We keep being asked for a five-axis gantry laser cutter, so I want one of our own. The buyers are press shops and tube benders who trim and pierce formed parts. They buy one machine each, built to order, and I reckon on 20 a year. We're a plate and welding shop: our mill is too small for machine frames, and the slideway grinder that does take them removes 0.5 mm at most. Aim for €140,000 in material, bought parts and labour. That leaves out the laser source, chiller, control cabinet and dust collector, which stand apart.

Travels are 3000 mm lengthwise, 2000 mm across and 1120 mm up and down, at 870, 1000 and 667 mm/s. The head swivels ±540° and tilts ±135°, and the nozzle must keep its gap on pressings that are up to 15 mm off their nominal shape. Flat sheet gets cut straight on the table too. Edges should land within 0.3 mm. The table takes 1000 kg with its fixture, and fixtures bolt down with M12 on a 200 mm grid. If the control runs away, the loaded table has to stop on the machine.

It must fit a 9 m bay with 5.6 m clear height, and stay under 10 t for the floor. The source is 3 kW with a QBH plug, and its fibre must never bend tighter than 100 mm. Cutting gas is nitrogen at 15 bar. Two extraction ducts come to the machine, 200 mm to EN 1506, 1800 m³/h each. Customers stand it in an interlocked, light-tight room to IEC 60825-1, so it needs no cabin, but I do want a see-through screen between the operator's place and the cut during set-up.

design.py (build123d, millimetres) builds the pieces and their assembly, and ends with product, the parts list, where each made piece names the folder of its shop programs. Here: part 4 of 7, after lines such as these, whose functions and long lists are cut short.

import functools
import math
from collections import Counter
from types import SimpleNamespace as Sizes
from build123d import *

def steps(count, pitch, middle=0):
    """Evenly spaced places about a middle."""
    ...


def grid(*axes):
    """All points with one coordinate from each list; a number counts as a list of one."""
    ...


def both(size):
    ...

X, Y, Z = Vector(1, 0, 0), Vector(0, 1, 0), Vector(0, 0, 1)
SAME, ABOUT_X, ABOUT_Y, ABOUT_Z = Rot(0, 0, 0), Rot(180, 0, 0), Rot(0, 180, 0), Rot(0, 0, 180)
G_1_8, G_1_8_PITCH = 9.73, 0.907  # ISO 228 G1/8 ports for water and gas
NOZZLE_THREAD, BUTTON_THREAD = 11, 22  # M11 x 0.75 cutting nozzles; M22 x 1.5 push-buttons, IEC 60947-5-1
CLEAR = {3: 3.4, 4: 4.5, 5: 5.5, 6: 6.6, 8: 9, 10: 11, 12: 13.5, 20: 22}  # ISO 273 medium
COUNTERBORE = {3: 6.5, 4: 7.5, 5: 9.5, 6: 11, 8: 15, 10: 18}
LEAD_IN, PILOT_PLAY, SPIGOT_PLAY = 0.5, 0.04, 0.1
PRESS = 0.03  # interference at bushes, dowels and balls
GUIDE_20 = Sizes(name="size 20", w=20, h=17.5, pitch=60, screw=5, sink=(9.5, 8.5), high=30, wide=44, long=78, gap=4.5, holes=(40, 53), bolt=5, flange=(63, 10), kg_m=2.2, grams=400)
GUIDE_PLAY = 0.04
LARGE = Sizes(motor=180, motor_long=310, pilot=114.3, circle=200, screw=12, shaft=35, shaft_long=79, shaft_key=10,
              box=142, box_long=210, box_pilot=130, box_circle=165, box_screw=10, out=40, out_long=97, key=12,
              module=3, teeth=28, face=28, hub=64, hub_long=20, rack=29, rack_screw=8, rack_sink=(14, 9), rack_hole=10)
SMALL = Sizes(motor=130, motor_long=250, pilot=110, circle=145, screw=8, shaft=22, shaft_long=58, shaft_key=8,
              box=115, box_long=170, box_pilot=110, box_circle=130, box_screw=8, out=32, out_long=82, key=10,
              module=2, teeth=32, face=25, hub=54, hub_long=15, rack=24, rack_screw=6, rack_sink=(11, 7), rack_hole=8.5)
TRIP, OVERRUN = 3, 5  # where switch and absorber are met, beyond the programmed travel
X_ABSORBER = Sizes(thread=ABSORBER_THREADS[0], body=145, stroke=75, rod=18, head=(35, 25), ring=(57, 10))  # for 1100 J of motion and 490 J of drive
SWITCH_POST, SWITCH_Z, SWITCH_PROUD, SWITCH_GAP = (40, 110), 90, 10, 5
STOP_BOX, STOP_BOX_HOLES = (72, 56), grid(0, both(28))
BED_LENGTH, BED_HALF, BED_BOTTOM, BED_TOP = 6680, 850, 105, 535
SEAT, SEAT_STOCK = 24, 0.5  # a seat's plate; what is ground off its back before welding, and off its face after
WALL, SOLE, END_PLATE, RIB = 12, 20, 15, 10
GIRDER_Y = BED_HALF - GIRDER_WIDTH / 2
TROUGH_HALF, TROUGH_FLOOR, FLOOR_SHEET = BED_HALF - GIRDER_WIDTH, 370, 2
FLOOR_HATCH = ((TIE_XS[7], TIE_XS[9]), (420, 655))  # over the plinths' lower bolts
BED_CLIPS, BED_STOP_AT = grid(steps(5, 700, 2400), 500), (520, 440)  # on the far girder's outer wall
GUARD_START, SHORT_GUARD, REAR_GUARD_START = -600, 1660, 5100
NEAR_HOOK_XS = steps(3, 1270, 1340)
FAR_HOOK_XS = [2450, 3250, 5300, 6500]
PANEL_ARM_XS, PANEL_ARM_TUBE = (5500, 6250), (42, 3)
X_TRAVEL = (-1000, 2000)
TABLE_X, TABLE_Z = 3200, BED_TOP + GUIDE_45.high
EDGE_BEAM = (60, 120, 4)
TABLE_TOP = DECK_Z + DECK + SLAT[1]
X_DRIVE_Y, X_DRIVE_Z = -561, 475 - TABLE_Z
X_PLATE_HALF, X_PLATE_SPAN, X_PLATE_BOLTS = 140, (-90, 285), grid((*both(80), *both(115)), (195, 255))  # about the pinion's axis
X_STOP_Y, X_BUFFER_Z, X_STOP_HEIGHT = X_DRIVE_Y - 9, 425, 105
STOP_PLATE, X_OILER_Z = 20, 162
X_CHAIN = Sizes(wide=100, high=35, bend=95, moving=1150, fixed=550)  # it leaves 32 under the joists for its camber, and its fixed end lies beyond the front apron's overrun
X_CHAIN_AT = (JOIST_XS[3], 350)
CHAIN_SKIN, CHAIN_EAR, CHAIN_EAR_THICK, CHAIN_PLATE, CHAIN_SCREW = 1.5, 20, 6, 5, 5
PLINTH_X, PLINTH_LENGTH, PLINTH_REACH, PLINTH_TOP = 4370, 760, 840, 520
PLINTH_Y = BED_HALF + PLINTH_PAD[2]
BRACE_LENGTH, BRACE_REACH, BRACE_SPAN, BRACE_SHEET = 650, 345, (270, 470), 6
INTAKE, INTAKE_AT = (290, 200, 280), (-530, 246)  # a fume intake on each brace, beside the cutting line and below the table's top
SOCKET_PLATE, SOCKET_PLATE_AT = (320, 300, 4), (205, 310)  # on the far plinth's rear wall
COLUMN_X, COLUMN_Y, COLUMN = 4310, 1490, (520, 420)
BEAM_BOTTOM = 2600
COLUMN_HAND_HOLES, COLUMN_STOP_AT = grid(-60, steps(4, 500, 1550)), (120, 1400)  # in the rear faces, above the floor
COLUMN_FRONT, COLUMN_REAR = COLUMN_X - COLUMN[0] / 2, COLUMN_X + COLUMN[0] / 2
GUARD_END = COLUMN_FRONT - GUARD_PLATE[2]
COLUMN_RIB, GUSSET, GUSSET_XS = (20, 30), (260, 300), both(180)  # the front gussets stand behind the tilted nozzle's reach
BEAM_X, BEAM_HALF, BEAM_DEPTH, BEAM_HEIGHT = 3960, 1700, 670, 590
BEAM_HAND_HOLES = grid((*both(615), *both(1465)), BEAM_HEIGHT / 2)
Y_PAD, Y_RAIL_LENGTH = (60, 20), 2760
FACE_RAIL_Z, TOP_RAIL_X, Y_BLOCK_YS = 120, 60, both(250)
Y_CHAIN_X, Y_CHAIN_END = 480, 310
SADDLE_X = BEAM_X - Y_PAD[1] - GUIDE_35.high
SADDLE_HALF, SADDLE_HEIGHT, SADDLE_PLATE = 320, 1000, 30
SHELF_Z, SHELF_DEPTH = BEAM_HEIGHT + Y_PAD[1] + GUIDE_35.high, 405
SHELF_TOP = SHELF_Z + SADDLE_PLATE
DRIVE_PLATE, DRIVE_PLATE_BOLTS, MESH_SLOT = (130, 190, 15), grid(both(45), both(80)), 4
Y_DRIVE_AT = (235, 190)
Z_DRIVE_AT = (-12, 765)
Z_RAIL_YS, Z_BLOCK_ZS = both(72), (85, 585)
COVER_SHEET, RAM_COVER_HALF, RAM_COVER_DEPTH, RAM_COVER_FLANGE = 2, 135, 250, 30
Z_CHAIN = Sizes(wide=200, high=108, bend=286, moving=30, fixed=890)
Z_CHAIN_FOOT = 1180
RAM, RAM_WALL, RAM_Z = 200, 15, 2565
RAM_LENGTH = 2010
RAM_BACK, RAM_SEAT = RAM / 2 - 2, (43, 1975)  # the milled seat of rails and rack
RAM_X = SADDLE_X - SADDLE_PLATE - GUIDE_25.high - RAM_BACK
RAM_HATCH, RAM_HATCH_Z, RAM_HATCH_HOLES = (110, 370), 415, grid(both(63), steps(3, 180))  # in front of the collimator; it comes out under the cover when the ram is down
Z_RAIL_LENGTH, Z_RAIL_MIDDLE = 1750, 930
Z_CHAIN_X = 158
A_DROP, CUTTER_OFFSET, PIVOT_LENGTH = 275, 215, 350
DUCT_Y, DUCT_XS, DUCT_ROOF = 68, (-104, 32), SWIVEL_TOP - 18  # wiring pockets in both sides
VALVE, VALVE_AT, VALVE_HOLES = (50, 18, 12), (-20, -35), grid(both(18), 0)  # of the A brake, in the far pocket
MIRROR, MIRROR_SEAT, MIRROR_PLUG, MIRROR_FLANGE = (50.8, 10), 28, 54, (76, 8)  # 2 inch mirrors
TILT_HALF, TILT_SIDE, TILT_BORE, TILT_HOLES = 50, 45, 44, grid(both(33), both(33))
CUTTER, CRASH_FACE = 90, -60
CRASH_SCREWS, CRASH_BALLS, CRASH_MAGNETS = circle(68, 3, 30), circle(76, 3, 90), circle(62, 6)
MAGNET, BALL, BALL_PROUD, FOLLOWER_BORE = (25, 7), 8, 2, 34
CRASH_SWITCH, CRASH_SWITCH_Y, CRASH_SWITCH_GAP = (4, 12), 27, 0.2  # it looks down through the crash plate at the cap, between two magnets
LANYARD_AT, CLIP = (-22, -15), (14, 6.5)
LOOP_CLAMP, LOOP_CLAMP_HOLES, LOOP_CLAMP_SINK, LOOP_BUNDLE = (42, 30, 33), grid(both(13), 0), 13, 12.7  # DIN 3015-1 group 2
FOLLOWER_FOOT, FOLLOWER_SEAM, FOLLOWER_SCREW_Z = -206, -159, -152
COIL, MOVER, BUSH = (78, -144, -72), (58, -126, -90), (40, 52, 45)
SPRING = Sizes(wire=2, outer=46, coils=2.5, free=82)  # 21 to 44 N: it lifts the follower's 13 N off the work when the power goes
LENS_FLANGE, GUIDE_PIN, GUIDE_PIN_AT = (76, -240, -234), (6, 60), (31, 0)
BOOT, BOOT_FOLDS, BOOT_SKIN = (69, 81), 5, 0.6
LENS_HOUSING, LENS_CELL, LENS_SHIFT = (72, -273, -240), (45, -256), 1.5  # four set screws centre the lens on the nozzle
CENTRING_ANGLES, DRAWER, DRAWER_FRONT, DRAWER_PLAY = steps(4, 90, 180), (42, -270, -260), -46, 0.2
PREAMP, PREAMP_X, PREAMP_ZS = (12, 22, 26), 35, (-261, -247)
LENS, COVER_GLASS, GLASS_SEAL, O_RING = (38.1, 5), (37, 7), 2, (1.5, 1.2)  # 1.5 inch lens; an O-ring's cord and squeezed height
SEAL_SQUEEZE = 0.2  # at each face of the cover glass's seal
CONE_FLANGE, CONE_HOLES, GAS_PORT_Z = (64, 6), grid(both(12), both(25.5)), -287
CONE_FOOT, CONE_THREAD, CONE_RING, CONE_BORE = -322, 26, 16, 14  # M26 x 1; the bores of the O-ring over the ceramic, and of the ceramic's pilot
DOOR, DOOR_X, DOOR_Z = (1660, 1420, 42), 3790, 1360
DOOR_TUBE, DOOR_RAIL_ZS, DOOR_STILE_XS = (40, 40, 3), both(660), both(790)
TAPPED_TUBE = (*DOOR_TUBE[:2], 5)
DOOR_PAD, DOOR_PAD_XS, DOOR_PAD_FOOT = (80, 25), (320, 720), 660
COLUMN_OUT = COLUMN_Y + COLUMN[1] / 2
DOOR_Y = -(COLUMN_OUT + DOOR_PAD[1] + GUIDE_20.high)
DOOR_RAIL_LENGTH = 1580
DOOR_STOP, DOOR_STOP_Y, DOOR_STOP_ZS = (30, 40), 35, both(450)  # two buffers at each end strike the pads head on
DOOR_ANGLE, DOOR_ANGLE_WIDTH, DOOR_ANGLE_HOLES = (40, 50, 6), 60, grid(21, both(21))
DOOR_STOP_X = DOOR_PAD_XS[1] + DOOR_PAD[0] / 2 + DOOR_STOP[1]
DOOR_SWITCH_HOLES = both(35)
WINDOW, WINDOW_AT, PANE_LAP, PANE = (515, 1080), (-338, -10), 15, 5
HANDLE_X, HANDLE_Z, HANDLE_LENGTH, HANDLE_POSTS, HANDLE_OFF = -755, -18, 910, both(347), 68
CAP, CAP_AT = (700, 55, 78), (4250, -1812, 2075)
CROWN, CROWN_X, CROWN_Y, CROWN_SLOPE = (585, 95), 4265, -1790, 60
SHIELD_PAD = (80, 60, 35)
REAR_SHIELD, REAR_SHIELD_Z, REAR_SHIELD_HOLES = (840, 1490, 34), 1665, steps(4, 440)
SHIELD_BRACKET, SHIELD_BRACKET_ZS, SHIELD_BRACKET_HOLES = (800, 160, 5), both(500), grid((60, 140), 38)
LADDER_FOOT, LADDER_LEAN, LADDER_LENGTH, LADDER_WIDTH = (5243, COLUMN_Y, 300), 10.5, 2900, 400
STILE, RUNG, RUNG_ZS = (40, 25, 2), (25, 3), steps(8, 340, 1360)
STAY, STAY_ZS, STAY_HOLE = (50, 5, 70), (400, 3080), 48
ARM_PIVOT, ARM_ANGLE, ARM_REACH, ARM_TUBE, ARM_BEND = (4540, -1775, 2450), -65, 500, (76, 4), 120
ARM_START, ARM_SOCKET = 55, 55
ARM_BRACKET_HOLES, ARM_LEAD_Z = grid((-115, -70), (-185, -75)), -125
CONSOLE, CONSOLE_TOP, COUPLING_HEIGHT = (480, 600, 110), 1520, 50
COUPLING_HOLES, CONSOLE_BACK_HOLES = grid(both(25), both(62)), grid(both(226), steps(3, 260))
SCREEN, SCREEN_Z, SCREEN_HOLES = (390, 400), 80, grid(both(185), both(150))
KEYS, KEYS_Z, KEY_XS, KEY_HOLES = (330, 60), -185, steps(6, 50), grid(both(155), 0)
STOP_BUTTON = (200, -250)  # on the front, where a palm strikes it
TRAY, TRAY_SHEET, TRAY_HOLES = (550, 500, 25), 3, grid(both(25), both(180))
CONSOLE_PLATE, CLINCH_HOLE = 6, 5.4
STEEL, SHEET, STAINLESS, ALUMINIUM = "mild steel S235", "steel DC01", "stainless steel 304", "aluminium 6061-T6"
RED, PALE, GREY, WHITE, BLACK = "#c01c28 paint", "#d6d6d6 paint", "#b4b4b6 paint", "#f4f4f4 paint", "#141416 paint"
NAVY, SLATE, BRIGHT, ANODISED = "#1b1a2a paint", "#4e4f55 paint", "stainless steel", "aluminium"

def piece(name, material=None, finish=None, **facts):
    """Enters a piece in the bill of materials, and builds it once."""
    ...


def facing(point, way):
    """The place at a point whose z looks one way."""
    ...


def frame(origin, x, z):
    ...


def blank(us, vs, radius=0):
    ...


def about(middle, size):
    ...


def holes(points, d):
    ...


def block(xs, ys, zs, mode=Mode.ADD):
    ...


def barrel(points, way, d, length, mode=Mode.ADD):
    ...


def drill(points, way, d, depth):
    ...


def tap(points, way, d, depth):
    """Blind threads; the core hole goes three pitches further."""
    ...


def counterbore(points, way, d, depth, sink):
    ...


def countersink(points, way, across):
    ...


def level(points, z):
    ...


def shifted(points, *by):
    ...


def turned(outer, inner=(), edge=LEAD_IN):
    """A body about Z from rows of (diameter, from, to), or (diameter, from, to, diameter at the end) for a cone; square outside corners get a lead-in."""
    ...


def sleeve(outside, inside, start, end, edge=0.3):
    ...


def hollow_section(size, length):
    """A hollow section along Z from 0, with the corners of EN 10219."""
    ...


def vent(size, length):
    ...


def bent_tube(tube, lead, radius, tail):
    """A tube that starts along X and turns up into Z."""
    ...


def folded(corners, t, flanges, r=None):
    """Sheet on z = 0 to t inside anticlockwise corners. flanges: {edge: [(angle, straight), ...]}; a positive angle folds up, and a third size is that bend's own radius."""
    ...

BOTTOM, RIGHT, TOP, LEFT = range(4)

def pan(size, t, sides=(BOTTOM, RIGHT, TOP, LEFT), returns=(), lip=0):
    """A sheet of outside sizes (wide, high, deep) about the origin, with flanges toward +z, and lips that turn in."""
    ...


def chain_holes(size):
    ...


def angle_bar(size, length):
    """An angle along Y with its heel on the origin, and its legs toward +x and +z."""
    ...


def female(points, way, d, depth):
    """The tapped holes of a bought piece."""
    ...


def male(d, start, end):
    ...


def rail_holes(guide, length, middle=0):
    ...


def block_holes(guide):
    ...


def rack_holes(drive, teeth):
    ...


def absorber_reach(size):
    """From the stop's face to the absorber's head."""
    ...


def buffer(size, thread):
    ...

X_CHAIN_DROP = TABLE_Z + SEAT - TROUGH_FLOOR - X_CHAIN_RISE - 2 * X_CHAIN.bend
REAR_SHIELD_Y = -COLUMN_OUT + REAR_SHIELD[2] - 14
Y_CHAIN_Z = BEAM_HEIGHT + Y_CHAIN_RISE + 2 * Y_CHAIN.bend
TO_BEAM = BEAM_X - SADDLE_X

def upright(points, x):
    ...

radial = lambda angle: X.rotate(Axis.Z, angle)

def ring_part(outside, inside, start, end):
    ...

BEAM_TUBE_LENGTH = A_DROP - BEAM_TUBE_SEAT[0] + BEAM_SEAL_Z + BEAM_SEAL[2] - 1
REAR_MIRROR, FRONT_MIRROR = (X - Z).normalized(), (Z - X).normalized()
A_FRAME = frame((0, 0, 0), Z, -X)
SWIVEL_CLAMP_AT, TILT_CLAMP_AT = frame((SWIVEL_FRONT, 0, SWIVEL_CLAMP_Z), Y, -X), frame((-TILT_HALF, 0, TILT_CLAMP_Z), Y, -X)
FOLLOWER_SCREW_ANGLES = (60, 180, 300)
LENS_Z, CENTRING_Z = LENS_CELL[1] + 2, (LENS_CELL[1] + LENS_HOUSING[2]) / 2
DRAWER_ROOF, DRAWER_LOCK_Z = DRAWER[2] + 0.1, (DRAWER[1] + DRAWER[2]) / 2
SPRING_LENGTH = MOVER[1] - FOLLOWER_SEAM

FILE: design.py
@piece("Loop clamp", "aluminium", "aluminium", bought="hose clamp DIN 3015-1 group 2, aluminium, rubber-lined to 12.7", grams=80)
def make_loop_clamp():
    """Its halves and their lining are drawn as one."""
    wide, long, high = LOOP_CLAMP
    with BuildPart() as part:
        with BuildSketch():
            RectangleRounded(wide, long, 3)
        extrude(amount=high)
        drill([(0, -long / 2, high / 2)], Y, LOOP_BUNDLE, long)
        counterbore(level(LOOP_CLAMP_HOLES, high), -Z, 6, high, LOOP_CLAMP_SINK)
    return part.part


@piece("Cable clip", "stainless steel", "black rubber", bought="rubber-lined P-clip 10", grams=5)
def make_cable_clip():
    reach, radius = CLIP
    with BuildPart() as part:
        block((-6, reach), both(6), (0, 1.5))
        barrel([(reach, -6, radius + 0.5)], Y, 2 * radius, 12)
        drill([(reach, -6, radius + 0.5)], Y, 10, 12)
        drill([(0, 0, 0)], Z, CLEAR[4], 1.5)
    return part.part


@piece("Crash plate", STEEL, "nickel")
def make_crash_plate():
    with BuildPart() as part:
        turned([(CUTTER, CRASH_FACE, -TILT_HALF), (TILT_BORE - PILOT_PLAY, -TILT_HALF, 3 - TILT_HALF)], [(FOLLOWER_BORE, CRASH_FACE, 3 - TILT_HALF)])
        counterbore(level(CRASH_SCREWS, CRASH_FACE), Z, 4, -TILT_HALF - CRASH_FACE, 4.5)
        drill([(0, CRASH_SWITCH_Y, CRASH_FACE)], Z, CRASH_SWITCH[0] + 0.1, -TILT_HALF - CRASH_FACE)
        drill(level(CRASH_BALLS, CRASH_FACE), Z, 3.5, -TILT_HALF - CRASH_FACE)
        countersink(level(CRASH_BALLS, CRASH_FACE), Z, round(BALL * math.sqrt(2) - BALL + 2 * BALL_PROUD, 1) + 0.1)
    return part.part


@piece("Crash switch", "stainless steel", BRIGHT, bought="flush inductive switch, plain barrel 4 x 12, range 1 on steel and 0.45 on aluminium, 24 V, with three-core cable", grams=1)
def make_crash_switch():
    with BuildPart() as part:
        barrel([(0, 0, 0)], Z, *CRASH_SWITCH)
    return part.part


@piece("Follower cap", ALUMINIUM, ANODISED)
def make_follower_cap():
    """Its roof is the follower's upper stop."""
    with BuildPart() as part:
        turned([(CUTTER, FOLLOWER_SEAM, CRASH_FACE)], [(COIL[0] + 0.06, FOLLOWER_SEAM, COIL[2]), (FOLLOWER_BORE, COIL[2], CRASH_FACE)])
        drill(level(CRASH_MAGNETS, CRASH_FACE), -Z, MAGNET[0] + 0.1, MAGNET[1])
        drill(level(CRASH_BALLS, CRASH_FACE), -Z, BALL - PRESS, BALL - BALL_PROUD)
        for angle in FOLLOWER_SCREW_ANGLES:
            drill([radial(angle) * CUTTER / 2 + Z * FOLLOWER_SCREW_Z], -radial(angle), CLEAR[4], 8)
        drill([(0, 0, COIL[2] - 40)], -Y, 9, CUTTER)
    return part.part


@piece("Follower housing", ALUMINIUM, ANODISED)
def make_follower_housing():
    """The spring stands on the lip over the bush, and the spigot's top is the follower's lower stop."""
    lip = FOLLOWER_FOOT + BUSH[2]
    with BuildPart() as part:
        turned([(CUTTER, FOLLOWER_FOOT, FOLLOWER_SEAM), (COIL[0], FOLLOWER_SEAM, COIL[1])],
               [(BUSH[1], FOLLOWER_FOOT, lip), (BUSH[0] + 1, lip, FOLLOWER_SEAM), (SPRING.outer + 2, FOLLOWER_SEAM, COIL[1])])
        for angle in FOLLOWER_SCREW_ANGLES:
            tap([radial(angle) * COIL[0] / 2 + Z * FOLLOWER_SCREW_Z], -radial(angle), 4, 8)
        drill([(*GUIDE_PIN_AT, FOLLOWER_FOOT)], Z, GUIDE_PIN[0] + 0.1, BUSH[2] + 1)
    return part.part


@piece("Magnet", "steel", "zinc steel", bought=f"flat neodymium pot magnet {MAGNET[0]} x {MAGNET[1]}, 200 N", grams=25)
def make_magnet():
    with BuildPart() as part:
        barrel([(0, 0, 0)], Z, *MAGNET)
    return part.part


@piece("Ball", bought=f"BALL {BALL}")
def make_ball():
    with BuildPart() as part:
        Sphere(BALL / 2)
    return part.part


@piece("Bush", "steel", "steel", bought="preloaded ball stroke bush 40 x 52 x 45", grams=190)
def make_bush():
    """Its balls bear on the lens tube with 0.005 of preload; they are left out, and the bore is drawn clear of the tube."""
    return ring_part(BUSH[1] + PRESS, BUSH[0] + GUIDE_PLAY, 0, BUSH[2])


@piece("Follower spring", STAINLESS, BRIGHT)
def make_follower_spring():
    with BuildPart() as part:
        sleeve(SPRING.outer, SPRING.outer - 2 * SPRING.wire, 0, SPRING_LENGTH, 0)
    return part.part


@piece("Follower bellows", "fabric", "#c4c4c6 plastic", bought="round bellows 69 x 81 of silicone-coated glass cloth, 10 to 46 long", grams=12)
def make_follower_bellows():
    length = FOLLOWER_FOOT - LENS_FLANGE[2]
    zs = steps(2 * BOOT_FOLDS + 1, length / (2 * BOOT_FOLDS), length / 2)
    root, crest = BOOT[0] + 2 * BOOT_SKIN, BOOT[1]
    skin = lambda inset: [((root, crest)[k % 2] - inset, start, end, (crest, root)[k % 2] - inset) for k, (start, end) in enumerate(zip(zs, zs[1:]))]
    with BuildPart() as part:
        turned(skin(0), skin(2 * BOOT_SKIN), 0)
        for z in (0, length - BOOT_SKIN):
            sleeve(LENS_FLANGE[0], BOOT[0], z, z + BOOT_SKIN, 0)
    return part.part


VOICE_COIL = "ring voice coil motor 48 V, 100 N, stroke 35, with linear encoder"


@piece("Follower coil", "copper", "copper", bought=VOICE_COIL, grams=850)
def make_follower_coil():
    return ring_part(COIL[0], MOVER[0] + 1, *COIL[1:])


@piece("Follower magnet", "steel", "blackened steel", bought=VOICE_COIL, grams=260)
def make_follower_magnet():
    return ring_part(MOVER[0], BUSH[0] + 0.06, *MOVER[1:])


@piece("Lens tube", "alloy steel 42CrMo4", "blackened steel")
def make_lens_tube():
    with BuildPart() as part:
        turned([LENS_FLANGE, (BUSH[0], LENS_FLANGE[2], MOVER[2])], [(FOLLOWER_BORE, LENS_FLANGE[1], MOVER[2])])
        drill(level(CONE_HOLES, LENS_FLANGE[1]), Z, 4, LENS_FLANGE[2] - LENS_FLANGE[1])
        drill([(*GUIDE_PIN_AT, LENS_FLANGE[1])], Z, GUIDE_PIN[0] - PRESS, LENS_FLANGE[2] - LENS_FLANGE[1])
    return part.part


@piece("Lens cell", ALUMINIUM, "black anodised aluminium")
def make_lens_cell():
    top = LENS_HOUSING[2] - 0.05
    with BuildPart() as part:
        turned([(*LENS_CELL, top)], [(LENS[0] - 3, LENS_CELL[1], LENS_Z), (LENS[0] + 0.1, LENS_Z, top)], 0.3)
    return part.part


@piece("Lens", "glass", "clear", bought="fused silica focusing lens 1.5 inch, f 100", grams=12)
def make_lens():
    with BuildPart() as part:
        barrel([(0, 0, 0)], Z, *LENS)
    return part.part


@piece("Cover glass", "glass", "clear", bought="fused silica cover glass 37 x 7, 25 bar", grams=17)
def make_cover_glass():
    with BuildPart() as part:
        barrel([(0, 0, 0)], Z, *COVER_GLASS)
    return part.part


def o_ring(bore):
    with BuildPart() as part:
        Torus((bore + O_RING[0]) / 2, O_RING[0] / 2)
    return part.part


@piece("O ring", bought=f"ORING {MIRROR_PLUG}x{O_RING[0]}")
def make_o_ring():
    return o_ring(MIRROR_PLUG)


@piece("Cone O ring", bought=f"ORING {CONE_RING}x{O_RING[0]}")
def make_cone_o_ring():
    return o_ring(CONE_RING)


@piece("Lens housing", ALUMINIUM, ANODISED)
def make_lens_housing():
    """The lens's cell lies in its top; the cone's flange is piloted in its foot, and is the drawer's floor."""
    d, foot, top = LENS_HOUSING
    with BuildPart() as part:
        turned([LENS_HOUSING], [(CONE_FLANGE[0], foot, DRAWER[1]), (DRAWER[0], DRAWER[1], DRAWER_ROOF), (32, DRAWER_ROOF, LENS_CELL[1]), (LENS_CELL[0] + 2 * LENS_SHIFT, LENS_CELL[1], top)], 0.3)
        block((-d, 0), both(DRAWER[0] / 2), (foot, DRAWER_ROOF), Mode.SUBTRACT)
        block((PREAMP_X, d), both(d), (foot, top), Mode.SUBTRACT)
        drill(level(CONE_HOLES, top), -Z, CLEAR[4], top - DRAWER[1])
        for angle in CENTRING_ANGLES:
            drill([radial(angle) * d / 2 + Z * CENTRING_Z], -radial(angle), 4, 13)
        drill([(0, -d / 2, DRAWER_LOCK_Z)], Y, 4, 16)
        tap(grid(PREAMP_X, 0, PREAMP_ZS), -X, 3, 5)
    return part.part


@piece("Glass holder", ALUMINIUM, "black anodised aluminium")
def make_glass_holder():
    """The drawer of the cover glass: with one set screw slackened it pulls out toward the front."""
    half = DRAWER[0] / 2 - DRAWER_PLAY
    with BuildPart() as part:
        with BuildSketch(Plane.XY.offset(DRAWER[1])) as sketch:
            blank((DRAWER_FRONT, 0), both(half))
            fillet(sketch.vertices().group_by(Axis.X)[0], 8)
            Circle(half)
            holes([(0, 0)], 32)
            holes([(DRAWER_FRONT + 5, 0)], 5)
        extrude(amount=DRAWER[2] - DRAWER[1])
        drill([(0, 0, DRAWER[1])], Z, COVER_GLASS[0] + 0.2, GLASS_SEAL + COVER_GLASS[1])
    return part.part


@piece("Glass seal", "rubber FKM", "black rubber", bought="face seal 31 x 37 x 2.4 with PTFE skin, 25 bar", grams=2)
def make_glass_seal():
    return ring_part(COVER_GLASS[0], 31, -SEAL_SQUEEZE, GLASS_SEAL + SEAL_SQUEEZE)


@piece("Gap amplifier", "aluminium", BLACK, bought="capacitive gap preamplifier with driven guard, 24 V, 4 to 20 mA", grams=20)
def make_gap_amplifier():
    with BuildPart() as part:
        block((0, PREAMP[0]), both(PREAMP[1] / 2), about(sum(PREAMP_ZS) / 2, PREAMP[2]))
        drill(grid(0, 0, PREAMP_ZS), X, CLEAR[3], PREAMP[0])
    return part.part


CONE_THREAD_SPAN = (CONE_FOOT, CONE_FOOT + 9)


@piece("Sensor cone", ALUMINIUM, "black anodised aluminium",
       threads=[{"male": True, "d": CONE_THREAD, "pitch": 1, "from": [0, 0, CONE_THREAD_SPAN[0]], "to": [0, 0, CONE_THREAD_SPAN[1]]}])
def make_sensor_cone():
    neck = DRAWER[1] - CONE_FLANGE[1]
    with BuildPart() as part:
        turned([(CONE_THREAD, CONE_FOOT, -310), (CONE_THREAD, -310, -295, 44), (44, -295, neck), (CONE_FLANGE[0] - PILOT_PLAY, neck, DRAWER[1])],
               [(CONE_RING + 2 * O_RING[0], CONE_FOOT, CONE_FOOT + O_RING[1]), (CONE_BORE, CONE_FOOT + O_RING[1], -310), (CONE_BORE, -310, -293, 30), (30, -293, DRAWER[1])])
        drill(level(CONE_HOLES, neck), Z, CLEAR[4], CONE_FLANGE[1])
        drill([(0, 0, GAS_PORT_Z)], Y, G_1_8, 22)
    return part.part


CERAMIC_FOOT = CONE_FOOT - 14


@piece("Ceramic ring", "ceramic", "white plastic", bought="ceramic nozzle holder 24 x 14, M11, with pilot and contact for the gap lead", grams=14, threads=female([(0, 0, CERAMIC_FOOT)], Z, NOZZLE_THREAD, 7))
def make_ceramic_ring():
    with BuildPart() as part:
        turned([(19, CERAMIC_FOOT, CONE_FOOT - 4), (24, CONE_FOOT - 4, CONE_FOOT), (CONE_BORE - PILOT_PLAY, CONE_FOOT, CONE_FOOT + 4)], [(NOZZLE_THREAD, CERAMIC_FOOT, CONE_FOOT + 4)], 0.3)
    return part.part


@piece("Ring nut", "brass C360", "nickel",
       threads=[{"male": False, "d": CONE_THREAD, "pitch": 1, "from": [0, 0, CONE_FOOT + 7], "to": [0, 0, CONE_FOOT - 1]}])
def make_ring_nut():
    with BuildPart() as part:
        turned([(32, CONE_FOOT - 7, CONE_FOOT + 7)], [(19.5, CONE_FOOT - 7, CONE_FOOT - 4), (CONE_THREAD + 0.4, CONE_FOOT - 4, CONE_FOOT - 1), (CONE_THREAD, CONE_FOOT - 1, CONE_FOOT + 7)])
    return part.part


@piece("Nozzle", "copper", "copper", bought="copper cutting nozzle M11, bore 2", grams=16, threads=male(NOZZLE_THREAD, CERAMIC_FOOT, CERAMIC_FOOT + 5))
def make_nozzle():
    with BuildPart() as part:
        turned([(4, -PIVOT_LENGTH, CERAMIC_FOOT - 4, 18), (18, CERAMIC_FOOT - 4, CERAMIC_FOOT), (NOZZLE_THREAD, CERAMIC_FOOT, CERAMIC_FOOT + 5)],
               [(2, -PIVOT_LENGTH, CERAMIC_FOOT + 5, 8)], 0)
    return part.part


# ================================================================ door and shields, about the middle of their frame's inner face
DOOR_BEAM_LENGTH = DOOR_STILE_XS[1] * 2 + DOOR_TUBE[0]
DOOR_STILE_LENGTH = DOOR_RAIL_ZS[1] * 2 - DOOR_TUBE[1]
HANDLE_SCREWS = shifted(grid(0, HANDLE_POSTS), HANDLE_X, HANDLE_Z)
CROWN_Z = CAP_AT[2] + CAP[1]
DOOR_PAD_TOP = CROWN_Z + CROWN[1] - COVER_SHEET

@piece("Door beam", STEEL, WHITE)
def make_door_beam():
    with BuildPart() as part:
        hollow_section(TAPPED_TUBE, DOOR_BEAM_LENGTH)
        drill(grid(DOOR_TUBE[0] / 2, 0, rail_holes(GUIDE_20, DOOR_RAIL_LENGTH, DOOR_BEAM_LENGTH / 2)), -X, GUIDE_20.screw, TAPPED_TUBE[2])
    return part.part


@piece("Shield beam", STEEL, PALE)
def make_shield_beam():
    with BuildPart() as part:
        hollow_section(DOOR_TUBE, DOOR_BEAM_LENGTH)
        for side, d in ((-1, CLEAR[8]), (1, COUNTERBORE[8])):
            drill(grid(side * DOOR_TUBE[0] / 2, 0, [DOOR_BEAM_LENGTH / 2 + x for x in DOOR_PAD_XS]), -side * X, d, DOOR_TUBE[2])
    return part.part


def frame_tube(length, threads=(), d=0):
    """threads: their places across the tube and from its middle."""
    section = TAPPED_TUBE if threads else DOOR_TUBE
    with BuildPart() as part:
        hollow_section(section, length)
        vent(section, length)
        if threads:
            drill([(x, section[1] / 2, length / 2 + z) for x, z in threads], -Y, d, section[2])
    return part.part


@piece("Stile", STEEL, PALE)
def make_stile():
    return frame_tube(DOOR_STILE_LENGTH)


@piece("Middle stile", STEEL, WHITE)
def make_middle_stile():
    return frame_tube(DOOR_STILE_LENGTH, grid(0, DOOR_SWITCH_HOLES), 4)


@piece("End stile", STEEL, WHITE)
def make_end_stile():
    inward = DOOR_STOP_X + DOOR_ANGLE[2] - DOOR_STILE_XS[1]
    return frame_tube(DOOR_STILE_LENGTH, [(inward - x, z + y) for z in DOOR_STOP_ZS for x, y in DOOR_ANGLE_HOLES], 6)


@piece("Shield rail", STEEL, PALE)
def make_shield_rail():
    return frame_tube(DOOR_BEAM_LENGTH - 2 * DOOR_TUBE[0])


@piece("Door skin", SHEET, WHITE)
def make_door_skin():
    with BuildPart() as part:
        pan(DOOR, COVER_SHEET)
        with BuildSketch():
            blank(about(-WINDOW_AT[0], WINDOW[0]), about(WINDOW_AT[1], WINDOW[1]), 10)
        extrude(amount=COVER_SHEET, mode=Mode.SUBTRACT)
        drill([(-x, z, 0) for x, z in HANDLE_SCREWS], Z, CLEAR[8], COVER_SHEET)
    return part.part


@piece("Shield skin", SHEET, PALE)
def make_shield_skin():
    with BuildPart() as part:
        pan(DOOR, COVER_SHEET)
        drill(grid(DOOR_PAD_XS, DOOR_RAIL_ZS, 0), Z, COUNTERBORE[8], COVER_SHEET)
    return part.part


@piece("Pane", "acrylic", "#559030 plastic", bought="laser safety window OD 6 at 1070 nm, 5 mm", grams=3600)
def make_pane():
    with BuildPart() as part:
        with BuildSketch():
            RectangleRounded(WINDOW[0] + 2 * PANE_LAP, WINDOW[1] + 2 * PANE_LAP, 15)
        extrude(amount=PANE)
    return part.part


@piece("Handle", "stainless steel", BRIGHT, bought="bar handle 28 x 910", grams=1500, threads=female(grid(0, HANDLE_POSTS, 0), Z, 8, 16))
def make_handle():
    with BuildPart() as part:
        barrel([(0, -HANDLE_LENGTH / 2, HANDLE_OFF)], Y, 28, HANDLE_LENGTH)
        barrel(grid(0, HANDLE_POSTS, 0), Z, 18, HANDLE_OFF)
        barrel(grid(0, HANDLE_POSTS, 0), Z, 32, 5)
        drill([(0, 4 - HANDLE_LENGTH / 2, HANDLE_OFF)], Y, 24, HANDLE_LENGTH - 8)
        drill(grid(0, HANDLE_POSTS, 0), Z, 8, 16)
    return part.part


DOOR_BLOCK_SCREWS = [p for z in DOOR_RAIL_ZS for p in shifted(block_holes(GUIDE_20), 0, z)]


@piece("Door pad", STEEL, PALE)
def make_door_pad():
    with BuildPart() as part:
        with BuildSketch(Plane.XZ):
            blank(both(DOOR_PAD[0] / 2), (DOOR_PAD_FOOT - DOOR_Z, DOOR_PAD_TOP - DOOR_Z))
            holes(DOOR_BLOCK_SCREWS, GUIDE_20.bolt)
            holes(grid(0, DOOR_SWITCH_HOLES), 4)
        extrude(amount=DOOR_PAD[1])
        tap([(0, -DOOR_PAD[1] / 2, DOOR_PAD_TOP - DOOR_Z)], -Z, 6, 14)
    return part.part


@piece("Door angle", STEEL, "zinc steel")
def make_door_angle():
    with BuildPart() as part:
        angle_bar(DOOR_ANGLE, DOOR_ANGLE_WIDTH)
        drill(level(DOOR_ANGLE_HOLES, 0), Z, CLEAR[6], DOOR_ANGLE[2])
        drill([(0, 0, DOOR_STOP_Y)], X, 6, DOOR_ANGLE[2])
    return part.part


@piece("Door stop", "rubber", "black rubber", bought="cellular polyurethane buffer 30 x 40, stroke 28, 15 J, with M6 stud", grams=22, threads=male(6, 0, -12))
def make_door_stop():
    return buffer(DOOR_STOP, 6)


def switch_case():
    with BuildPart() as part:
        with BuildSketch():
            RectangleRounded(25, 88, 4)
        extrude(amount=13)
        counterbore(grid(0, DOOR_SWITCH_HOLES, 13), -Z, 4, 13, 5)
    return part.part


@piece("Door switch", "PA6", "red plastic", bought="coded safety switch, two channels, 24 V", grams=45)
def make_door_switch():
    return switch_case()


@piece("Door tag", "PA6", "red plastic", bought="coded actuator tag", grams=40)
def make_door_tag():
    return switch_case()


@piece("Door cap", SHEET, RED)
def make_door_cap():
    with BuildPart() as part:
        pan(CAP, COVER_SHEET, (RIGHT, TOP, LEFT))
    return part.part


CROWN_DEPTH = -CROWN_Y - COLUMN_OUT - 2
CROWN_SCREW_XS = [CROWN_X - DOOR_X - x for x in DOOR_PAD_XS]


@piece("Door crown", SHEET, "#a81824 paint")
def make_door_crown():
    t, half = COVER_SHEET, CROWN[0] / 2 - 2 * COVER_SHEET
    top, leg = CROWN[1] - 2 * t, [(90, CROWN_DEPTH - 2 * t)]
    with BuildPart() as part:
        folded([(-half, 0), (half + CROWN_SLOPE, 0), (half + CROWN_SLOPE, 12), (half, top), (-half, top)], t, {2: leg, 3: leg, 4: leg})
        block(about(CROWN_X - COLUMN_X, COLUMN_RIB[0] + 10), (top, CROWN[1]), (CROWN_DEPTH - COLUMN_RIB[1] - 2, CROWN_DEPTH), Mode.SUBTRACT)
        drill(grid(CROWN_SCREW_XS, CROWN[1], -CROWN_Y - COLUMN_OUT - DOOR_PAD[1] / 2), -Y, CLEAR[6], t)
    return part.part


@piece("Shield pad", STEEL, PALE)
def make_shield_pad():
    with BuildPart() as part:
        block(both(SHIELD_PAD[0] / 2), (0, SHIELD_PAD[2]), both(SHIELD_PAD[1] / 2))
        tap([(0, SHIELD_PAD[2], 0)], -Y, 8, 20)
    return part.part


@piece("Rear shield", SHEET, "#dcdce0 paint")
def make_rear_shield():
    with BuildPart() as part:
        pan(REAR_SHIELD, COVER_SHEET)
        drill(grid(REAR_SHIELD[0] / 2, REAR_SHIELD_HOLES, REAR_SHIELD_Y + COLUMN_OUT), -X, CLEAR[6], COVER_SHEET)
    return part.part


@piece("Shield bracket", STEEL, "#dcdce0 paint")
def make_shield_bracket():
    """A level gusset behind the rear shield, with a foot on the column's face at x = 0."""
    (reach, wide, t), start = SHIELD_BRACKET, REAR_SHIELD[2] + 6
    with BuildPart() as part:
        folded([(2 * t, start), (25, start), (25, COVER_SHEET), (reach, COVER_SHEET), (reach, 22), (40, wide), (2 * t, wide)], t, {6: [(90, 50)]})
        drill(upright(SHIELD_BRACKET_HOLES, 0), X, CLEAR[8], t)
    return part.part


# ================================================================ ladder
@piece("Ladder stile", STEEL, GREY)
def make_ladder_stile():
    with BuildPart() as part:
        hollow_section(STILE, LADDER_LENGTH)
    return part.part


RUNG_LENGTH = LADDER_WIDTH - 2 * STILE[1]


@piece("Rung", STEEL, GREY)
def make_rung():
    with BuildPart() as part:
        sleeve(RUNG[0], RUNG[0] - 2 * RUNG[1], 0, RUNG_LENGTH, 0)
        drill([(0, 0, RUNG_LENGTH / 2)], -Y, 3.5, RUNG[0])
    return part.part


STAY_WALLS = (PLINTH_X + PLINTH_LENGTH / 2, BEAM_X + BEAM_DEPTH)


def stay(wall_x, z):
    """An angle strap whose foot lies on z = 0."""
    w, t, foot = STAY
    reach = round(LADDER_FOOT[0] - (z - LADDER_FOOT[2]) * math.tan(math.radians(LADDER_LEAN)) + 10 - wall_x)
    with BuildPart() as part:
        folded([(-foot, -w / 2), (-2 * t, -w / 2), (-2 * t, w / 2), (-foot, w / 2)], t, {RIGHT: [(90, reach - 2 * t)]})
        drill([(-STAY_HOLE, 0, 0)], Z, CLEAR[10], t)
    return part.part


@piece("Lower stay", STEEL, GREY)
def make_lower_stay():
    return stay(STAY_WALLS[0], STAY_ZS[0])


@piece("Upper stay", STEEL, GREY)
def make_upper_stay():
    return stay(STAY_WALLS[1], STAY_ZS[1])


# ================================================================ console
ARM_DROP = ARM_PIVOT[2] - CONSOLE_TOP - COUPLING_HEIGHT
ARM_PATH = (ARM_REACH - ARM_BEND - ARM_START, ARM_BEND, ARM_DROP - ARM_BEND)
WALL_HINGE, COUPLING = "support arm wall hinge for tube 76, with friction ring and stops", "support arm housing coupling for tube 76, with friction ring and stops"
HINGE_OFF = -ARM_PIVOT[1] - COLUMN_OUT
SOCKET_OUTSIDE = ARM_TUBE[0] + 20
HINGE_SET_SCREWS = grid(ARM_START + 30, 0, both(SOCKET_OUTSIDE / 2))
COUPLING_SET_SCREWS = grid(0, both(SOCKET_OUTSIDE / 2), COUPLING_HEIGHT + 30)


@piece("Hinge bracket", "aluminium", "#7a7b80 paint", bought=WALL_HINGE, grams=2100)
def make_hinge_bracket():
    with BuildPart() as part:
        with BuildSketch(Plane.XZ.offset(-HINGE_OFF)):
            blank((-135, 20), (-205, -55), 12)
            holes(ARM_BRACKET_HOLES, CLEAR[8])
        extrude(amount=12)
        block((-48, 20), (0, HINGE_OFF), (-160, -55))
        turned([(100, -160, -55)], edge=4)
        drill([(0, 0, -55)], -Z, 70.1, 30)
        drill([(0, 0, -55)], -Z, 56, 92)
        drill([(-25, HINGE_OFF, ARM_LEAD_Z)], -Y, 28, HINGE_OFF - 10)
    return part.part


@piece("Hinge head", "aluminium", SLATE, bought=WALL_HINGE, grams=1700, threads=[t for p in HINGE_SET_SCREWS for t in female([p], -Z * math.copysign(1, p[2]), 8, 10)])
def make_hinge_head():
    with BuildPart() as part:
        turned([(70, -84, -55), (100, -55, 58)], edge=4)
        barrel([(0, 0, 0)], X, SOCKET_OUTSIDE, ARM_START + ARM_SOCKET)
        drill([(0, 0, -84)], Z, 56, 114)
        drill([(0, 0, 0)], X, 52, ARM_START)
        drill([(ARM_START, 0, 0)], X, ARM_TUBE[0], ARM_SOCKET)
        drill(HINGE_SET_SCREWS[:1], Z, 8, SOCKET_OUTSIDE)
    return part.part


@piece("Console arm", STEEL, SLATE)
def make_console_arm():
    with BuildPart() as part:
        bent_tube(ARM_TUBE, *ARM_PATH)
    return part.part


@piece("Coupling collar", "aluminium", SLATE, bought=COUPLING, grams=700, threads=[t for p in COUPLING_SET_SCREWS for t in female([p], -Y * math.copysign(1, p[1]), 8, 10)])
def make_coupling_collar():
    with BuildPart() as part:
        turned([(70, 2, 18), (SOCKET_OUTSIDE, 18, COUPLING_HEIGHT + 110)], [(56, 2, COUPLING_HEIGHT), (ARM_TUBE[0], COUPLING_HEIGHT, COUPLING_HEIGHT + 110)], 1)
        drill(COUPLING_SET_SCREWS[:1], Y, 8, SOCKET_OUTSIDE)
    return part.part


@piece("Coupling base", "aluminium", SLATE, bought=COUPLING, grams=550, threads=female(level(COUPLING_HOLES, 0), Z, 6, 14))
def make_coupling_base():
    with BuildPart() as part:
        with BuildSketch():
            RectangleRounded(100, 170, 12)
            holes([(0, 0)], 70.1)
        extrude(amount=18)
        drill(level(COUPLING_HOLES, 0), Z, 6, 14)
    return part.part


SCREEN_SCREWS, KEY_SCREWS = shifted(SCREEN_HOLES, 0, SCREEN_Z), shifted(KEY_HOLES, 0, KEYS_Z)


@piece("Console case", SHEET, "#e4e4e4 paint")
def make_console_case():
    """Its front lies on z = 0."""
    (w, h, depth), t = CONSOLE, COVER_SHEET
    with BuildPart() as part:
        pan(CONSOLE, t, returns=(LEFT, RIGHT), lip=24)
        for end in (-1, 1):
            block(both(w), (end * (h / 2 - t - CONSOLE_PLATE - 2), end * (h / 2 - 1.5 * t)), (depth - 2 * t, depth), Mode.SUBTRACT)
        with BuildSketch():
            blank(both(SCREEN[0] / 2 - 22), about(SCREEN_Z, SCREEN[1] - 24), 4)
            blank(both(KEYS[0] / 2 - 22), about(KEYS_Z, KEYS[1] - 16), 4)
        extrude(amount=t, mode=Mode.SUBTRACT)
        drill(level(SCREEN_SCREWS + KEY_SCREWS, 0), Z, CLEAR[4], t)
        drill([(0, h / 2, depth / 2)], -Y, 56, t)
        drill([(y, h / 2, depth / 2 + x) for x, y in COUPLING_HOLES], -Y, CLEAR[6], t)
        drill([(y, -h / 2, depth / 2 + x) for x, y in TRAY_HOLES], Y, CLEAR[6], t)
        drill([(*STOP_BUTTON, 0)], Z, BUTTON_THREAD + 0.5, t)
        drill(level(CONSOLE_BACK_HOLES, depth), -Z, CLINCH_HOLE, t)
    return part.part


@piece("Console plate", STEEL, WHITE)
def make_console_plate():
    """One stiffens the case under the coupling, and two carry the tray."""
    with BuildPart() as part:
        with BuildSketch():
            blank((2 * COVER_SHEET - CONSOLE[2] / 2, CONSOLE[2] / 2 - 2 * TRAY_SHEET), both(CONSOLE[0] / 2 - COVER_SHEET))
            holes(COUPLING_HOLES + TRAY_HOLES, CLEAR[6])
            holes([(0, 0)], 56)
        extrude(amount=-CONSOLE_PLATE)
    return part.part


@piece("Clinch nut", "steel", "zinc steel", bought="self-clinching nut M4 for a 5.4 hole", grams=1, threads=female([(0, 0, -1.4)], Z, 4, 3.4))
def make_clinch_nut():
    with BuildPart() as part:
        turned([(CLINCH_HOLE, -1.4, 0), (7.9, 0, 2)], [(4, -1.4, 2)], 0)
    return part.part


@piece("Console back", SHEET, WHITE)
def make_console_back():
    with BuildPart() as part:
        with BuildSketch():
            RectangleRounded(CONSOLE[0] - 4, CONSOLE[1] - 2, 4)
            holes(CONSOLE_BACK_HOLES, CLEAR[4])
            with Locations(*grid(steps(12, 24), both(230))):  # vents
                SlotOverall(50, 5, rotation=90, mode=Mode.SUBTRACT)
        extrude(amount=COVER_SHEET)
    return part.part


TRAY_X = CONSOLE[2] / 2 - TRAY[0] / 2


@piece("Tray", STEEL, WHITE)
def make_tray():
    with BuildPart() as part:
        pan(TRAY, TRAY_SHEET)
        drill(level(shifted(TRAY_HOLES, -TRAY_X, 0), 0), Z, CLEAR[6], TRAY_SHEET)
    return part.part


SCREEN_DEPTH = 55


@piece("Screen", "ABS", "black plastic", bought="operator panel with 15 inch touch screen, 24 V 40 W", grams=6500, threads=female(level(SCREEN_HOLES, 0), -Z, 4, 8))
def make_screen():
    with BuildPart() as part:
        with BuildSketch():
            RectangleRounded(*SCREEN, 6)
        extrude(amount=-11)
        block(both(SCREEN[0] / 2 - 30), both(SCREEN[1] / 2 - 45), (-11, -9), Mode.SUBTRACT)
        block(both(SCREEN[0] / 2 - 24), both(SCREEN[1] / 2 - 14), (0, SCREEN_DEPTH))
        drill(level(SCREEN_HOLES, 0), -Z, 4, 8)
    return part.part


@piece("Key panel", "ABS", "#c8c8c8 plastic", bought="machine key panel with six push-buttons, 24 V", grams=450, threads=female(level(KEY_HOLES, 0), -Z, 4, 7))
def make_key_panel():
    with BuildPart() as part:
        with BuildSketch():
            RectangleRounded(*KEYS, 6)
        extrude(amount=-8)
        barrel(grid(KEY_XS, 0, -8), -Z, 30, 4)
        barrel(grid(KEY_XS, 0, -8), -Z, 22, 9)
        block(both(KEYS[0] / 2 - 24), both(KEYS[1] / 2 - 10), (0, 30))
        drill(level(KEY_HOLES, 0), -Z, 4, 7)
    return part.part


@piece("Stop button", "PA6", "red plastic", bought="emergency stop button 22 mm, two break contacts, 24 V", grams=55, threads=male(BUTTON_THREAD, 0, -14))
def make_stop_button():
    with BuildPart() as part:
        turned([(20, -45, -14), (BUTTON_THREAD, -14, 0), (30, 0, 12), (20, 12, 20), (40, 20, 28), (40, 28, 34, 26)], edge=0)
    return part.part


@piece("Stop box", "PC", "#e0c020 plastic", bought="surface box for one 22 mm push-button, with cable gland", grams=120, threads=female([(0, 0, STOP_BOX[1])], -Z, BUTTON_THREAD, 15))
def make_stop_box():
    side, high = STOP_BOX
    with BuildPart() as part:
        with BuildSketch():
            RectangleRounded(side, side, 6)
        extrude(amount=high)
        drill([(0, 0, high)], -Z, BUTTON_THREAD, high - 6)
        counterbore(level(STOP_BOX_HOLES, high), -Z, 4, high, high - 8)
    return part.part


@piece("Button nut", "PA6", "black plastic", bought="ring nut M22 x 1.5", grams=3, threads=female([(0, 0, 0)], Z, BUTTON_THREAD, 7))
def make_button_nut():
    return ring_part(30, BUTTON_THREAD, 0, 7)


# ================================================================ putting it together
COPIES, COUNT, JOINS = [], Counter(), []


class Unit:
    """A frame in which copies are placed. One with a name is built aside, and goes into its parent as a whole; a mirrored one lies on the near side."""

    def __init__(self, parent=None, place=SAME, name=None, body=None, way=Z, welded=False, mirrored=False):
        self.parent, self.name, self.way, self.welded = parent, name, way, welded
        self.place = parent.place * place if parent else place
        self.body = body or parent.body
        self.mirrored = mirrored or bool(parent and parent.mirrored)
        self.bench = self if name or not parent else parent.bench
        self.steps, self.copies = [], []

    def turn(self, way):
        way = (self.place * Pos(way)).position - self.place.position
        return across(way) if self.mirrored else way

    def point(self, *local):
        point = (self.place * Pos(*local)).position
        return across(point) if self.mirrored else point

    def locate(self, part, place):
        plane = Plane(self.place * place)
        if not self.mirrored:
            return plane.location
        flat = min(range(3), key=lambda k: abs(tuple(part.center())[k]))  # the piece's own plane of symmetry
        return frame(across(plane.origin), across(plane.x_dir) * (-1 if flat == 0 else 1), across(plane.z_dir) * (-1 if flat == 2 else 1))

    def open(self):
        """Enters a unit in its parent's order when its first piece is put."""
        if self.parent and self not in self.parent.bench.steps:
            self.parent.bench.open()
            self.parent.bench.steps.append(self)

    def hold(self, copy):
        self.copies.append(copy)
        if self.parent:
            self.parent.bench.hold(copy)

    def order(self):
        """The groups that are built aside for this unit, and its own steps."""
        groups, steps = [], []
        for step in self.steps:
            if isinstance(step, Unit):
                inner_groups, inner_steps = step.order()
                groups += [*inner_groups, {"group": step.name, "steps": inner_steps}]
                step = {"put": [f"@{step.name}"], **way_in(step, step.way, step.copies)}
            steps.append(step)
        return groups, steps


def across(v):
    return Vector(v.X, -v.Y, v.Z)


def rounded(v):
    return [round(c, 4) + 0 for c in v]


def way_in(unit, way, copies):
    """A list of moves, or one direction along which the copies go their own length."""
    if isinstance(way, list):
        return {"path": [rounded(unit.turn(move)) for move in way]}
    way = unit.turn(way).normalized()
    reach = [corner.dot(way) for copy in copies for corner in (copy.box.min, copy.box.max)]
    return {"from": rounded(way), "travel": math.ceil(max(reach) - min(reach)) + 20}


def touch(a, b, gap=0.15):
    overlap = sorted(min(a1, b1) - max(a0, b0) for a0, a1, b0, b1 in zip(a.box.min, a.box.max, b.box.min, b.box.max))
    return overlap[0] > -gap and overlap[1] > 1 and a.shape.distance_to(b.shape) < gap


def put(units, part, *places, way=None, together=False, **joins):
    """A copy at each place in each unit, as its next step. It comes from way, or else along its own z; joins name the pieces that it is glued, pressed or clamped to."""
    shapes = []
    for unit in units if isinstance(units, tuple) else (units,):
        bench, steps = unit.bench, {}
        bench.open()
        for place in places or [SAME]:
            COUNT[part.label] += 1
            shape = unit.locate(part, place) * part
            copy = Sizes(name=f"{part.label}-{COUNT[part.label]}", piece=part.label, shape=shape, box=shape.bounding_box(), body=unit.body)
            if bench.welded:
                JOINS.extend([copy.name, other.name, "weld"] for other in bench.copies if other.piece not in joins.get("clear_of", ()) and touch(copy, other))
            for kind, pieces in joins.items():
                JOINS.extend([copy.name, other.name, kind] for other in COPIES if kind != "clear_of" and other.piece in pieces and touch(copy, other))
            own_way = way(place) if callable(way) else way or Plane(place).z_dir
            steps.setdefault(str(way_in(unit, own_way, [copy])), {"put": [], **way_in(unit, own_way, [copy])})["put"].append(copy.name)
            COPIES.append(copy)
            bench.hold(copy)
            shapes.append(shape)
        if together:
            bench.steps[-1]["put"] += [name for step in steps.values() for name in step["put"]]
        else:
            bench.steps += steps.values()
    return shapes


def at(points, way=Z):
    return [facing(p, way) for p in points]


def on(place, points):
    """Places in another place's frame, with its z."""
    return [place * Pos(p) for p in points]


def wall(points, y):
    return [(x, y, z) for x, z in points]


def rail_screws(guide, length, *rails):
    return [p for rail_at in rails for p in on(rail_at, grid(rail_holes(guide, length), 0, guide.h - guide.sink[1]))]


def rack_screws(drive, teeth, rack_at):
    return on(rack_at, level(rack_holes(drive, teeth), drive.rack - drive.rack_sink[1]))


def chain_screws(size, chain_at):
    ends = [(0, 0), (size.moving - size.fixed, -2 * size.bend)]
    return [chain_at * facing((x + CHAIN_EAR_THICK, y, z), X) for x, z in ends for y in chain_holes(size)]


def sides(parent, name, place=SAME, **how):
    """A unit on the far side and its twin on the near side."""
    return tuple(Unit(parent, place, name and f"{side} {name}", mirrored=side == "near", **how) for side in ("far", "near"))


MACHINE = Unit(body="bed")
EACH_SIDE = sides(MACHINE, None)
FAR, NEAR = EACH_SIDE
BED = Unit(MACHINE, name="bed", welded=True)
GIRDERS = sides(BED, "girder", way=Y, welded=True)
BED_SIDES = sides(BED, None)
PLINTH_AT = Pos(PLINTH_X, PLINTH_Y, 0)
PLINTHS = sides(MACHINE, "plinth", PLINTH_AT, way=Y, welded=True)
PLINTH_SIDES = sides(MACHINE, None, PLINTH_AT)
INTAKE_SITES = sides(MACHINE, None, PLINTH_AT * Pos(*INTAKE_AT, BRACE_SPAN[1]))
INTAKES = sides(MACHINE, "fume intake", INTAKE_SITES[0].place * frame((0, INTAKE[1] / 2, INTAKE[2] / 2), X, -Y), way=Y, welded=True)
SOCKETS_AT = PLINTH_AT * frame((PLINTH_LENGTH / 2, *SOCKET_PLATE_AT), Y, X)
SOCKETS = Unit(MACHINE, SOCKETS_AT, "socket plate")

TABLE = Unit(MACHINE, Pos(TABLE_X, 0, TABLE_Z), body="table")
TABLE_FRAME = Unit(TABLE, name="table frame", welded=True)
TABLE_FRAME_SIDES, TABLE_SIDES = sides(TABLE_FRAME, None), sides(TABLE, None)
X_DRIVE = Unit(TABLE, frame((0, X_DRIVE_Y, X_DRIVE_Z), Z, -Y), "X drive", way=[-110 * Z, 600 * X])

COLUMN_PLACES = (Pos(COLUMN_X, COLUMN_Y, PLINTH_TOP), Pos(COLUMN_X, -COLUMN_Y, PLINTH_TOP) * ABOUT_Z)
COLUMNS = tuple(Unit(MACHINE, place, f"{side} column", welded=True) for side, place in zip(("far", "near"), COLUMN_PLACES))
COLUMN_SITES = tuple(Unit(MACHINE, place) for place in COLUMN_PLACES)
BEAM_SITE = Unit(MACHINE, Pos(BEAM_X, 0, BEAM_BOTTOM))
BEAM = Unit(BEAM_SITE, name="beam", welded=True)
BEAM_SIDES, BEAM_SITE_SIDES = sides(BEAM, None), sides(BEAM_SITE, None)

SADDLE_SITE = Unit(MACHINE, Pos(SADDLE_X, 0, BEAM_BOTTOM), body="saddle")
SADDLE_SIDES = sides(SADDLE_SITE, None)
SADDLE = Unit(SADDLE_SITE, name="saddle", way=[60 * (Z - X), -600 * X])
RAM_SITE = Unit(MACHINE, Pos(RAM_X, 0, RAM_Z), body="ram")
RAM_ON_SADDLE = Unit(SADDLE, Pos(RAM_X - SADDLE_X, 0, RAM_Z - BEAM_BOTTOM), body="ram")
RAM_TUBE = Unit(RAM_ON_SADDLE, name="ram")
RAM_TOP = Unit(RAM_ON_SADDLE, Pos(0, 0, RAM_LENGTH), "ram lid", welded=True)
Y_DRIVE_PLACE = frame((*Y_DRIVE_AT, SHELF_TOP + DRIVE_PLATE[2]), X, -Z)
Z_DRIVE_PLACE = frame((DRIVE_PLATE[2], *Z_DRIVE_AT), Y, -X)
SMALL_DRIVES = Y_DRIVE, Z_DRIVE = Unit(SADDLE_SITE, Y_DRIVE_PLACE, "Y drive", way=-Z), Unit(SADDLE, Z_DRIVE_PLACE, "Z drive", way=-Z)
SMALL_DRIVE_SITES = Unit(SADDLE_SITE, Y_DRIVE_PLACE), Unit(SADDLE, Z_DRIVE_PLACE)
RACK_DRIVES = {"X": X_DRIVE, "Y": Y_DRIVE, "Z": Z_DRIVE}
SERVOS_AT = {"X": Pos(0, 0, -LARGE.box_long), "Y": Pos(0, 0, -SMALL.box_long), "Z": Pos(0, 0, -SMALL.box_long) * Rot(0, 0, -90)}
X_PINION, X_ROTOR = Unit(X_DRIVE, body="X pinion"), Unit(X_DRIVE, body="X rotor")
SMALL_PINIONS, SMALL_ROTORS = [tuple(Unit(RACK_DRIVES[axis], body=f"{axis} {part}") for axis in "YZ") for part in ("pinion", "rotor")]

C_UNIT = Unit(RAM_SITE, name="C unit", way=-Z)
C_TURNS = Unit(C_UNIT, body="swivel")
C_TOP = Unit(C_UNIT, name="C lid")
SWIVEL = Unit(RAM_SITE, Pos(0, 0, -A_DROP), body="swivel")
SWIVEL_SIDES = sides(SWIVEL, None)
SWIVEL_BLOCK = Unit(SWIVEL, name="swivel block", way=[-BEAM_TUBE_LENGTH * Z])
A_SITE = Unit(SWIVEL, A_FRAME)
A_UNIT = Unit(A_SITE, name="A unit")
A_TURNS = Unit(A_UNIT, body="tilt")
A_REAR = Unit(A_UNIT, name="A lid", way=-Z)
TILT = Unit(SWIVEL, Pos(-CUTTER_OFFSET, 0, 0), body="tilt")
LOOP_ENDS = Unit(SWIVEL, SWIVEL_CLAMP_AT), Unit(TILT, TILT_CLAMP_AT)
MIRROR_SITES = Unit(SWIVEL, frame((0, 0, 0), Y, REAR_MIRROR)), Unit(TILT, frame((0, 0, 0), Y, FRONT_MIRROR))
MIRRORS = tuple(Unit(site, name=f"{which} mirror") for which, site in zip(("first", "second"), MIRROR_SITES))
CUTTER_UNIT = Unit(TILT, name="cutter", way=-Z)
CUTTER_CAP = Unit(CUTTER_UNIT, name="cutter cap")
FOLLOWER = Unit(CUTTER_UNIT, body="follower")
LENS_TUBE, OPTICS = Unit(FOLLOWER, name="lens tube", way=-Z), Unit(FOLLOWER, name="optics", way=-Z)
LENS_UNIT, GLASS_DRAWER = Unit(OPTICS, name="lens cell"), Unit(FOLLOWER, name="glass drawer", way=-X)

UPPER_COVER = Unit(SADDLE_SITE, name="upper ram cover", way=-X, welded=True)
GUARD_ROWS = [(NEAR, "near guard", GUARD_START, GUARD_END - GUARD_START, NEAR_HOOK_XS),
              (FAR, "front far guard", GUARD_END - SHORT_GUARD, SHORT_GUARD, FAR_HOOK_XS[:2]), (FAR, "rear far guard", REAR_GUARD_START, SHORT_GUARD, FAR_HOOK_XS[2:])]
GUARDS = [Sizes(site=site, unit=Unit(site, name=name, way=Y, welded=True), start=start, length=length, xs=xs) for site, name, start, length, xs in GUARD_ROWS]
PANEL_GUARD = Sizes(site=FAR, unit=Unit(FAR, name="rear panel", way=Y, welded=True), xs=PANEL_ARM_XS)
LADDER = Unit(MACHINE, name="ladder", way=[60 * X, 3000 * Z], welded=True)
SHIELD_AT = Pos(DOOR_X, COLUMN_OUT + SHIELD_PAD[2], DOOR_Z)
SHIELD = Unit(MACHINE, SHIELD_AT, "far shield", way=Y, welded=True)
REAR_SHIELD_SITE = Unit(MACHINE, Pos(COLUMN_REAR, -COLUMN_OUT, REAR_SHIELD_Z))
REAR_SHIELD_UNIT = Unit(REAR_SHIELD_SITE, name="rear shield", way=-Y, welded=True)
DOOR_SITE = Unit(MACHINE, Pos(DOOR_X, DOOR_Y, DOOR_Z), body="door")
DOOR_UNIT = Unit(DOOR_SITE, name="door", way=X)
DOOR_LEAF = Unit(DOOR_UNIT, name="door leaf", welded=True)
DOOR_HOOD = Unit(MACHINE, name="door hood", way=-Y, welded=True)
HINGE = Unit(MACHINE, Pos(ARM_PIVOT))
ARM = Unit(HINGE, Rot(0, 0, ARM_ANGLE), body="arm")
CONSOLE_AT = Pos(ARM.point(ARM_REACH, 0, CONSOLE_TOP - ARM_PIVOT[2]))
CONSOLE_UNIT = Unit(MACHINE, CONSOLE_AT, "console", "console", -Z)
CASE_AT = frame((-CONSOLE[2] / 2, 0, -CONSOLE[1] / 2), Y, X)
CASE, CASE_SHELL = Unit(CONSOLE_UNIT, CASE_AT), Unit(CONSOLE_UNIT, name="console case", welded=True)
TRAY_UNIT = Unit(CONSOLE_UNIT, Pos(0, 0, -CONSOLE[1]), "tray", way=-Z, welded=True)

X_RAIL_AT = Pos(BED_LENGTH / 2, GIRDER_Y, BED_TOP)
X_ENDS = [(TABLE_X + end + way * X_PLATE_HALF, way) for end, way in zip(X_TRAVEL, both(1))]  # where the motor plate's edge comes to

X_STOPS = [(x + way * (OVERRUN + absorber_reach(X_ABSORBER)), way) for x, way in X_ENDS]
X_POSTS = [(x + way * TRIP, X_DRIVE_Y - SEAT - SWITCH_GAP - SWITCH_PROUD - STOP_PLATE / 2) for x, way in X_ENDS]
X_GUSSET_ZS = (TROUGH_FLOOR + WALL, TROUGH_FLOOR + X_STOP_HEIGHT - WALL / 2)
FLOOR_HATCHES = grid(sum(FLOOR_HATCH[0]) / 2, both(sum(FLOOR_HATCH[1]) / 2), TROUGH_FLOOR)
BED_CLIPS_AT = [frame((x, BED_HALF, z), Z, Y) for x, z in BED_CLIPS]
STOP_BOXES_AT = [frame((BED_STOP_AT[0], BED_HALF, BED_STOP_AT[1]), -X, Y), frame((COLUMN_REAR, COLUMN_Y + COLUMN_STOP_AT[0], COLUMN_STOP_AT[1]), Y, X)]
HAND_COVERS_AT = [frame(p, Y, X) for p in (*[(COLUMN_REAR, s * (COLUMN_Y + y), z) for s in both(1) for y, z in COLUMN_HAND_HOLES],
                                           *[(BEAM_X + BEAM_DEPTH, y, BEAM_BOTTOM + z) for y, z in BEAM_HAND_HOLES])]
X_OILER_AT = frame((0, X_DRIVE_Y - SEAT - STOP_PLATE, X_OILER_Z), X, -Y)
X_CHAIN_PLACE = Pos(*X_CHAIN_AT, SEAT - X_CHAIN_DROP)
X_CHAIN_FIXED_X = TABLE_X + X_CHAIN_AT[0] + X_CHAIN.moving - X_CHAIN.fixed
Y_RAILS_AT = [frame((TOP_RAIL_X, 0, BEAM_HEIGHT + Y_PAD[1]), Y, Z), frame((-Y_PAD[1], 0, FACE_RAIL_Z), Y, -X)]
Y_STOP_Z = SHELF_Z + SADDLE_PLATE / 2
Y_CHAIN_PLACE = frame((TO_BEAM + Y_CHAIN_X, Y_CHAIN_END, Y_CHAIN_Z), -Y, Z)
RAM_HATCH_AT = frame((-RAM / 2, 0, RAM_HATCH_Z), -Y, -X)
VALVE_PLACE = frame((VALVE_AT[0], DUCT_Y, VALVE_AT[1]), -X, Y)
Z_RAILS_AT = [frame((RAM_BACK, y, Z_RAIL_MIDDLE), Z, X) for y in Z_RAIL_YS]
Z_CHAIN_PLACE = frame((RAM_X - SADDLE_X + Z_CHAIN_X, 0, Z_CHAIN_FOOT + Z_CHAIN.fixed - Z_CHAIN.moving), Z, -X)
RAM_COVER_AT = frame((-SADDLE_PLATE - RAM_COVER_DEPTH, 0, 0), Y, X)
TIE_TOP, EDGE_Z, TUBE_HALF = TROUGH_FLOOR - FLOOR_SHEET, TABLE_TOP - EDGE_BEAM[1] / 2, DOOR_TUBE[0] / 2
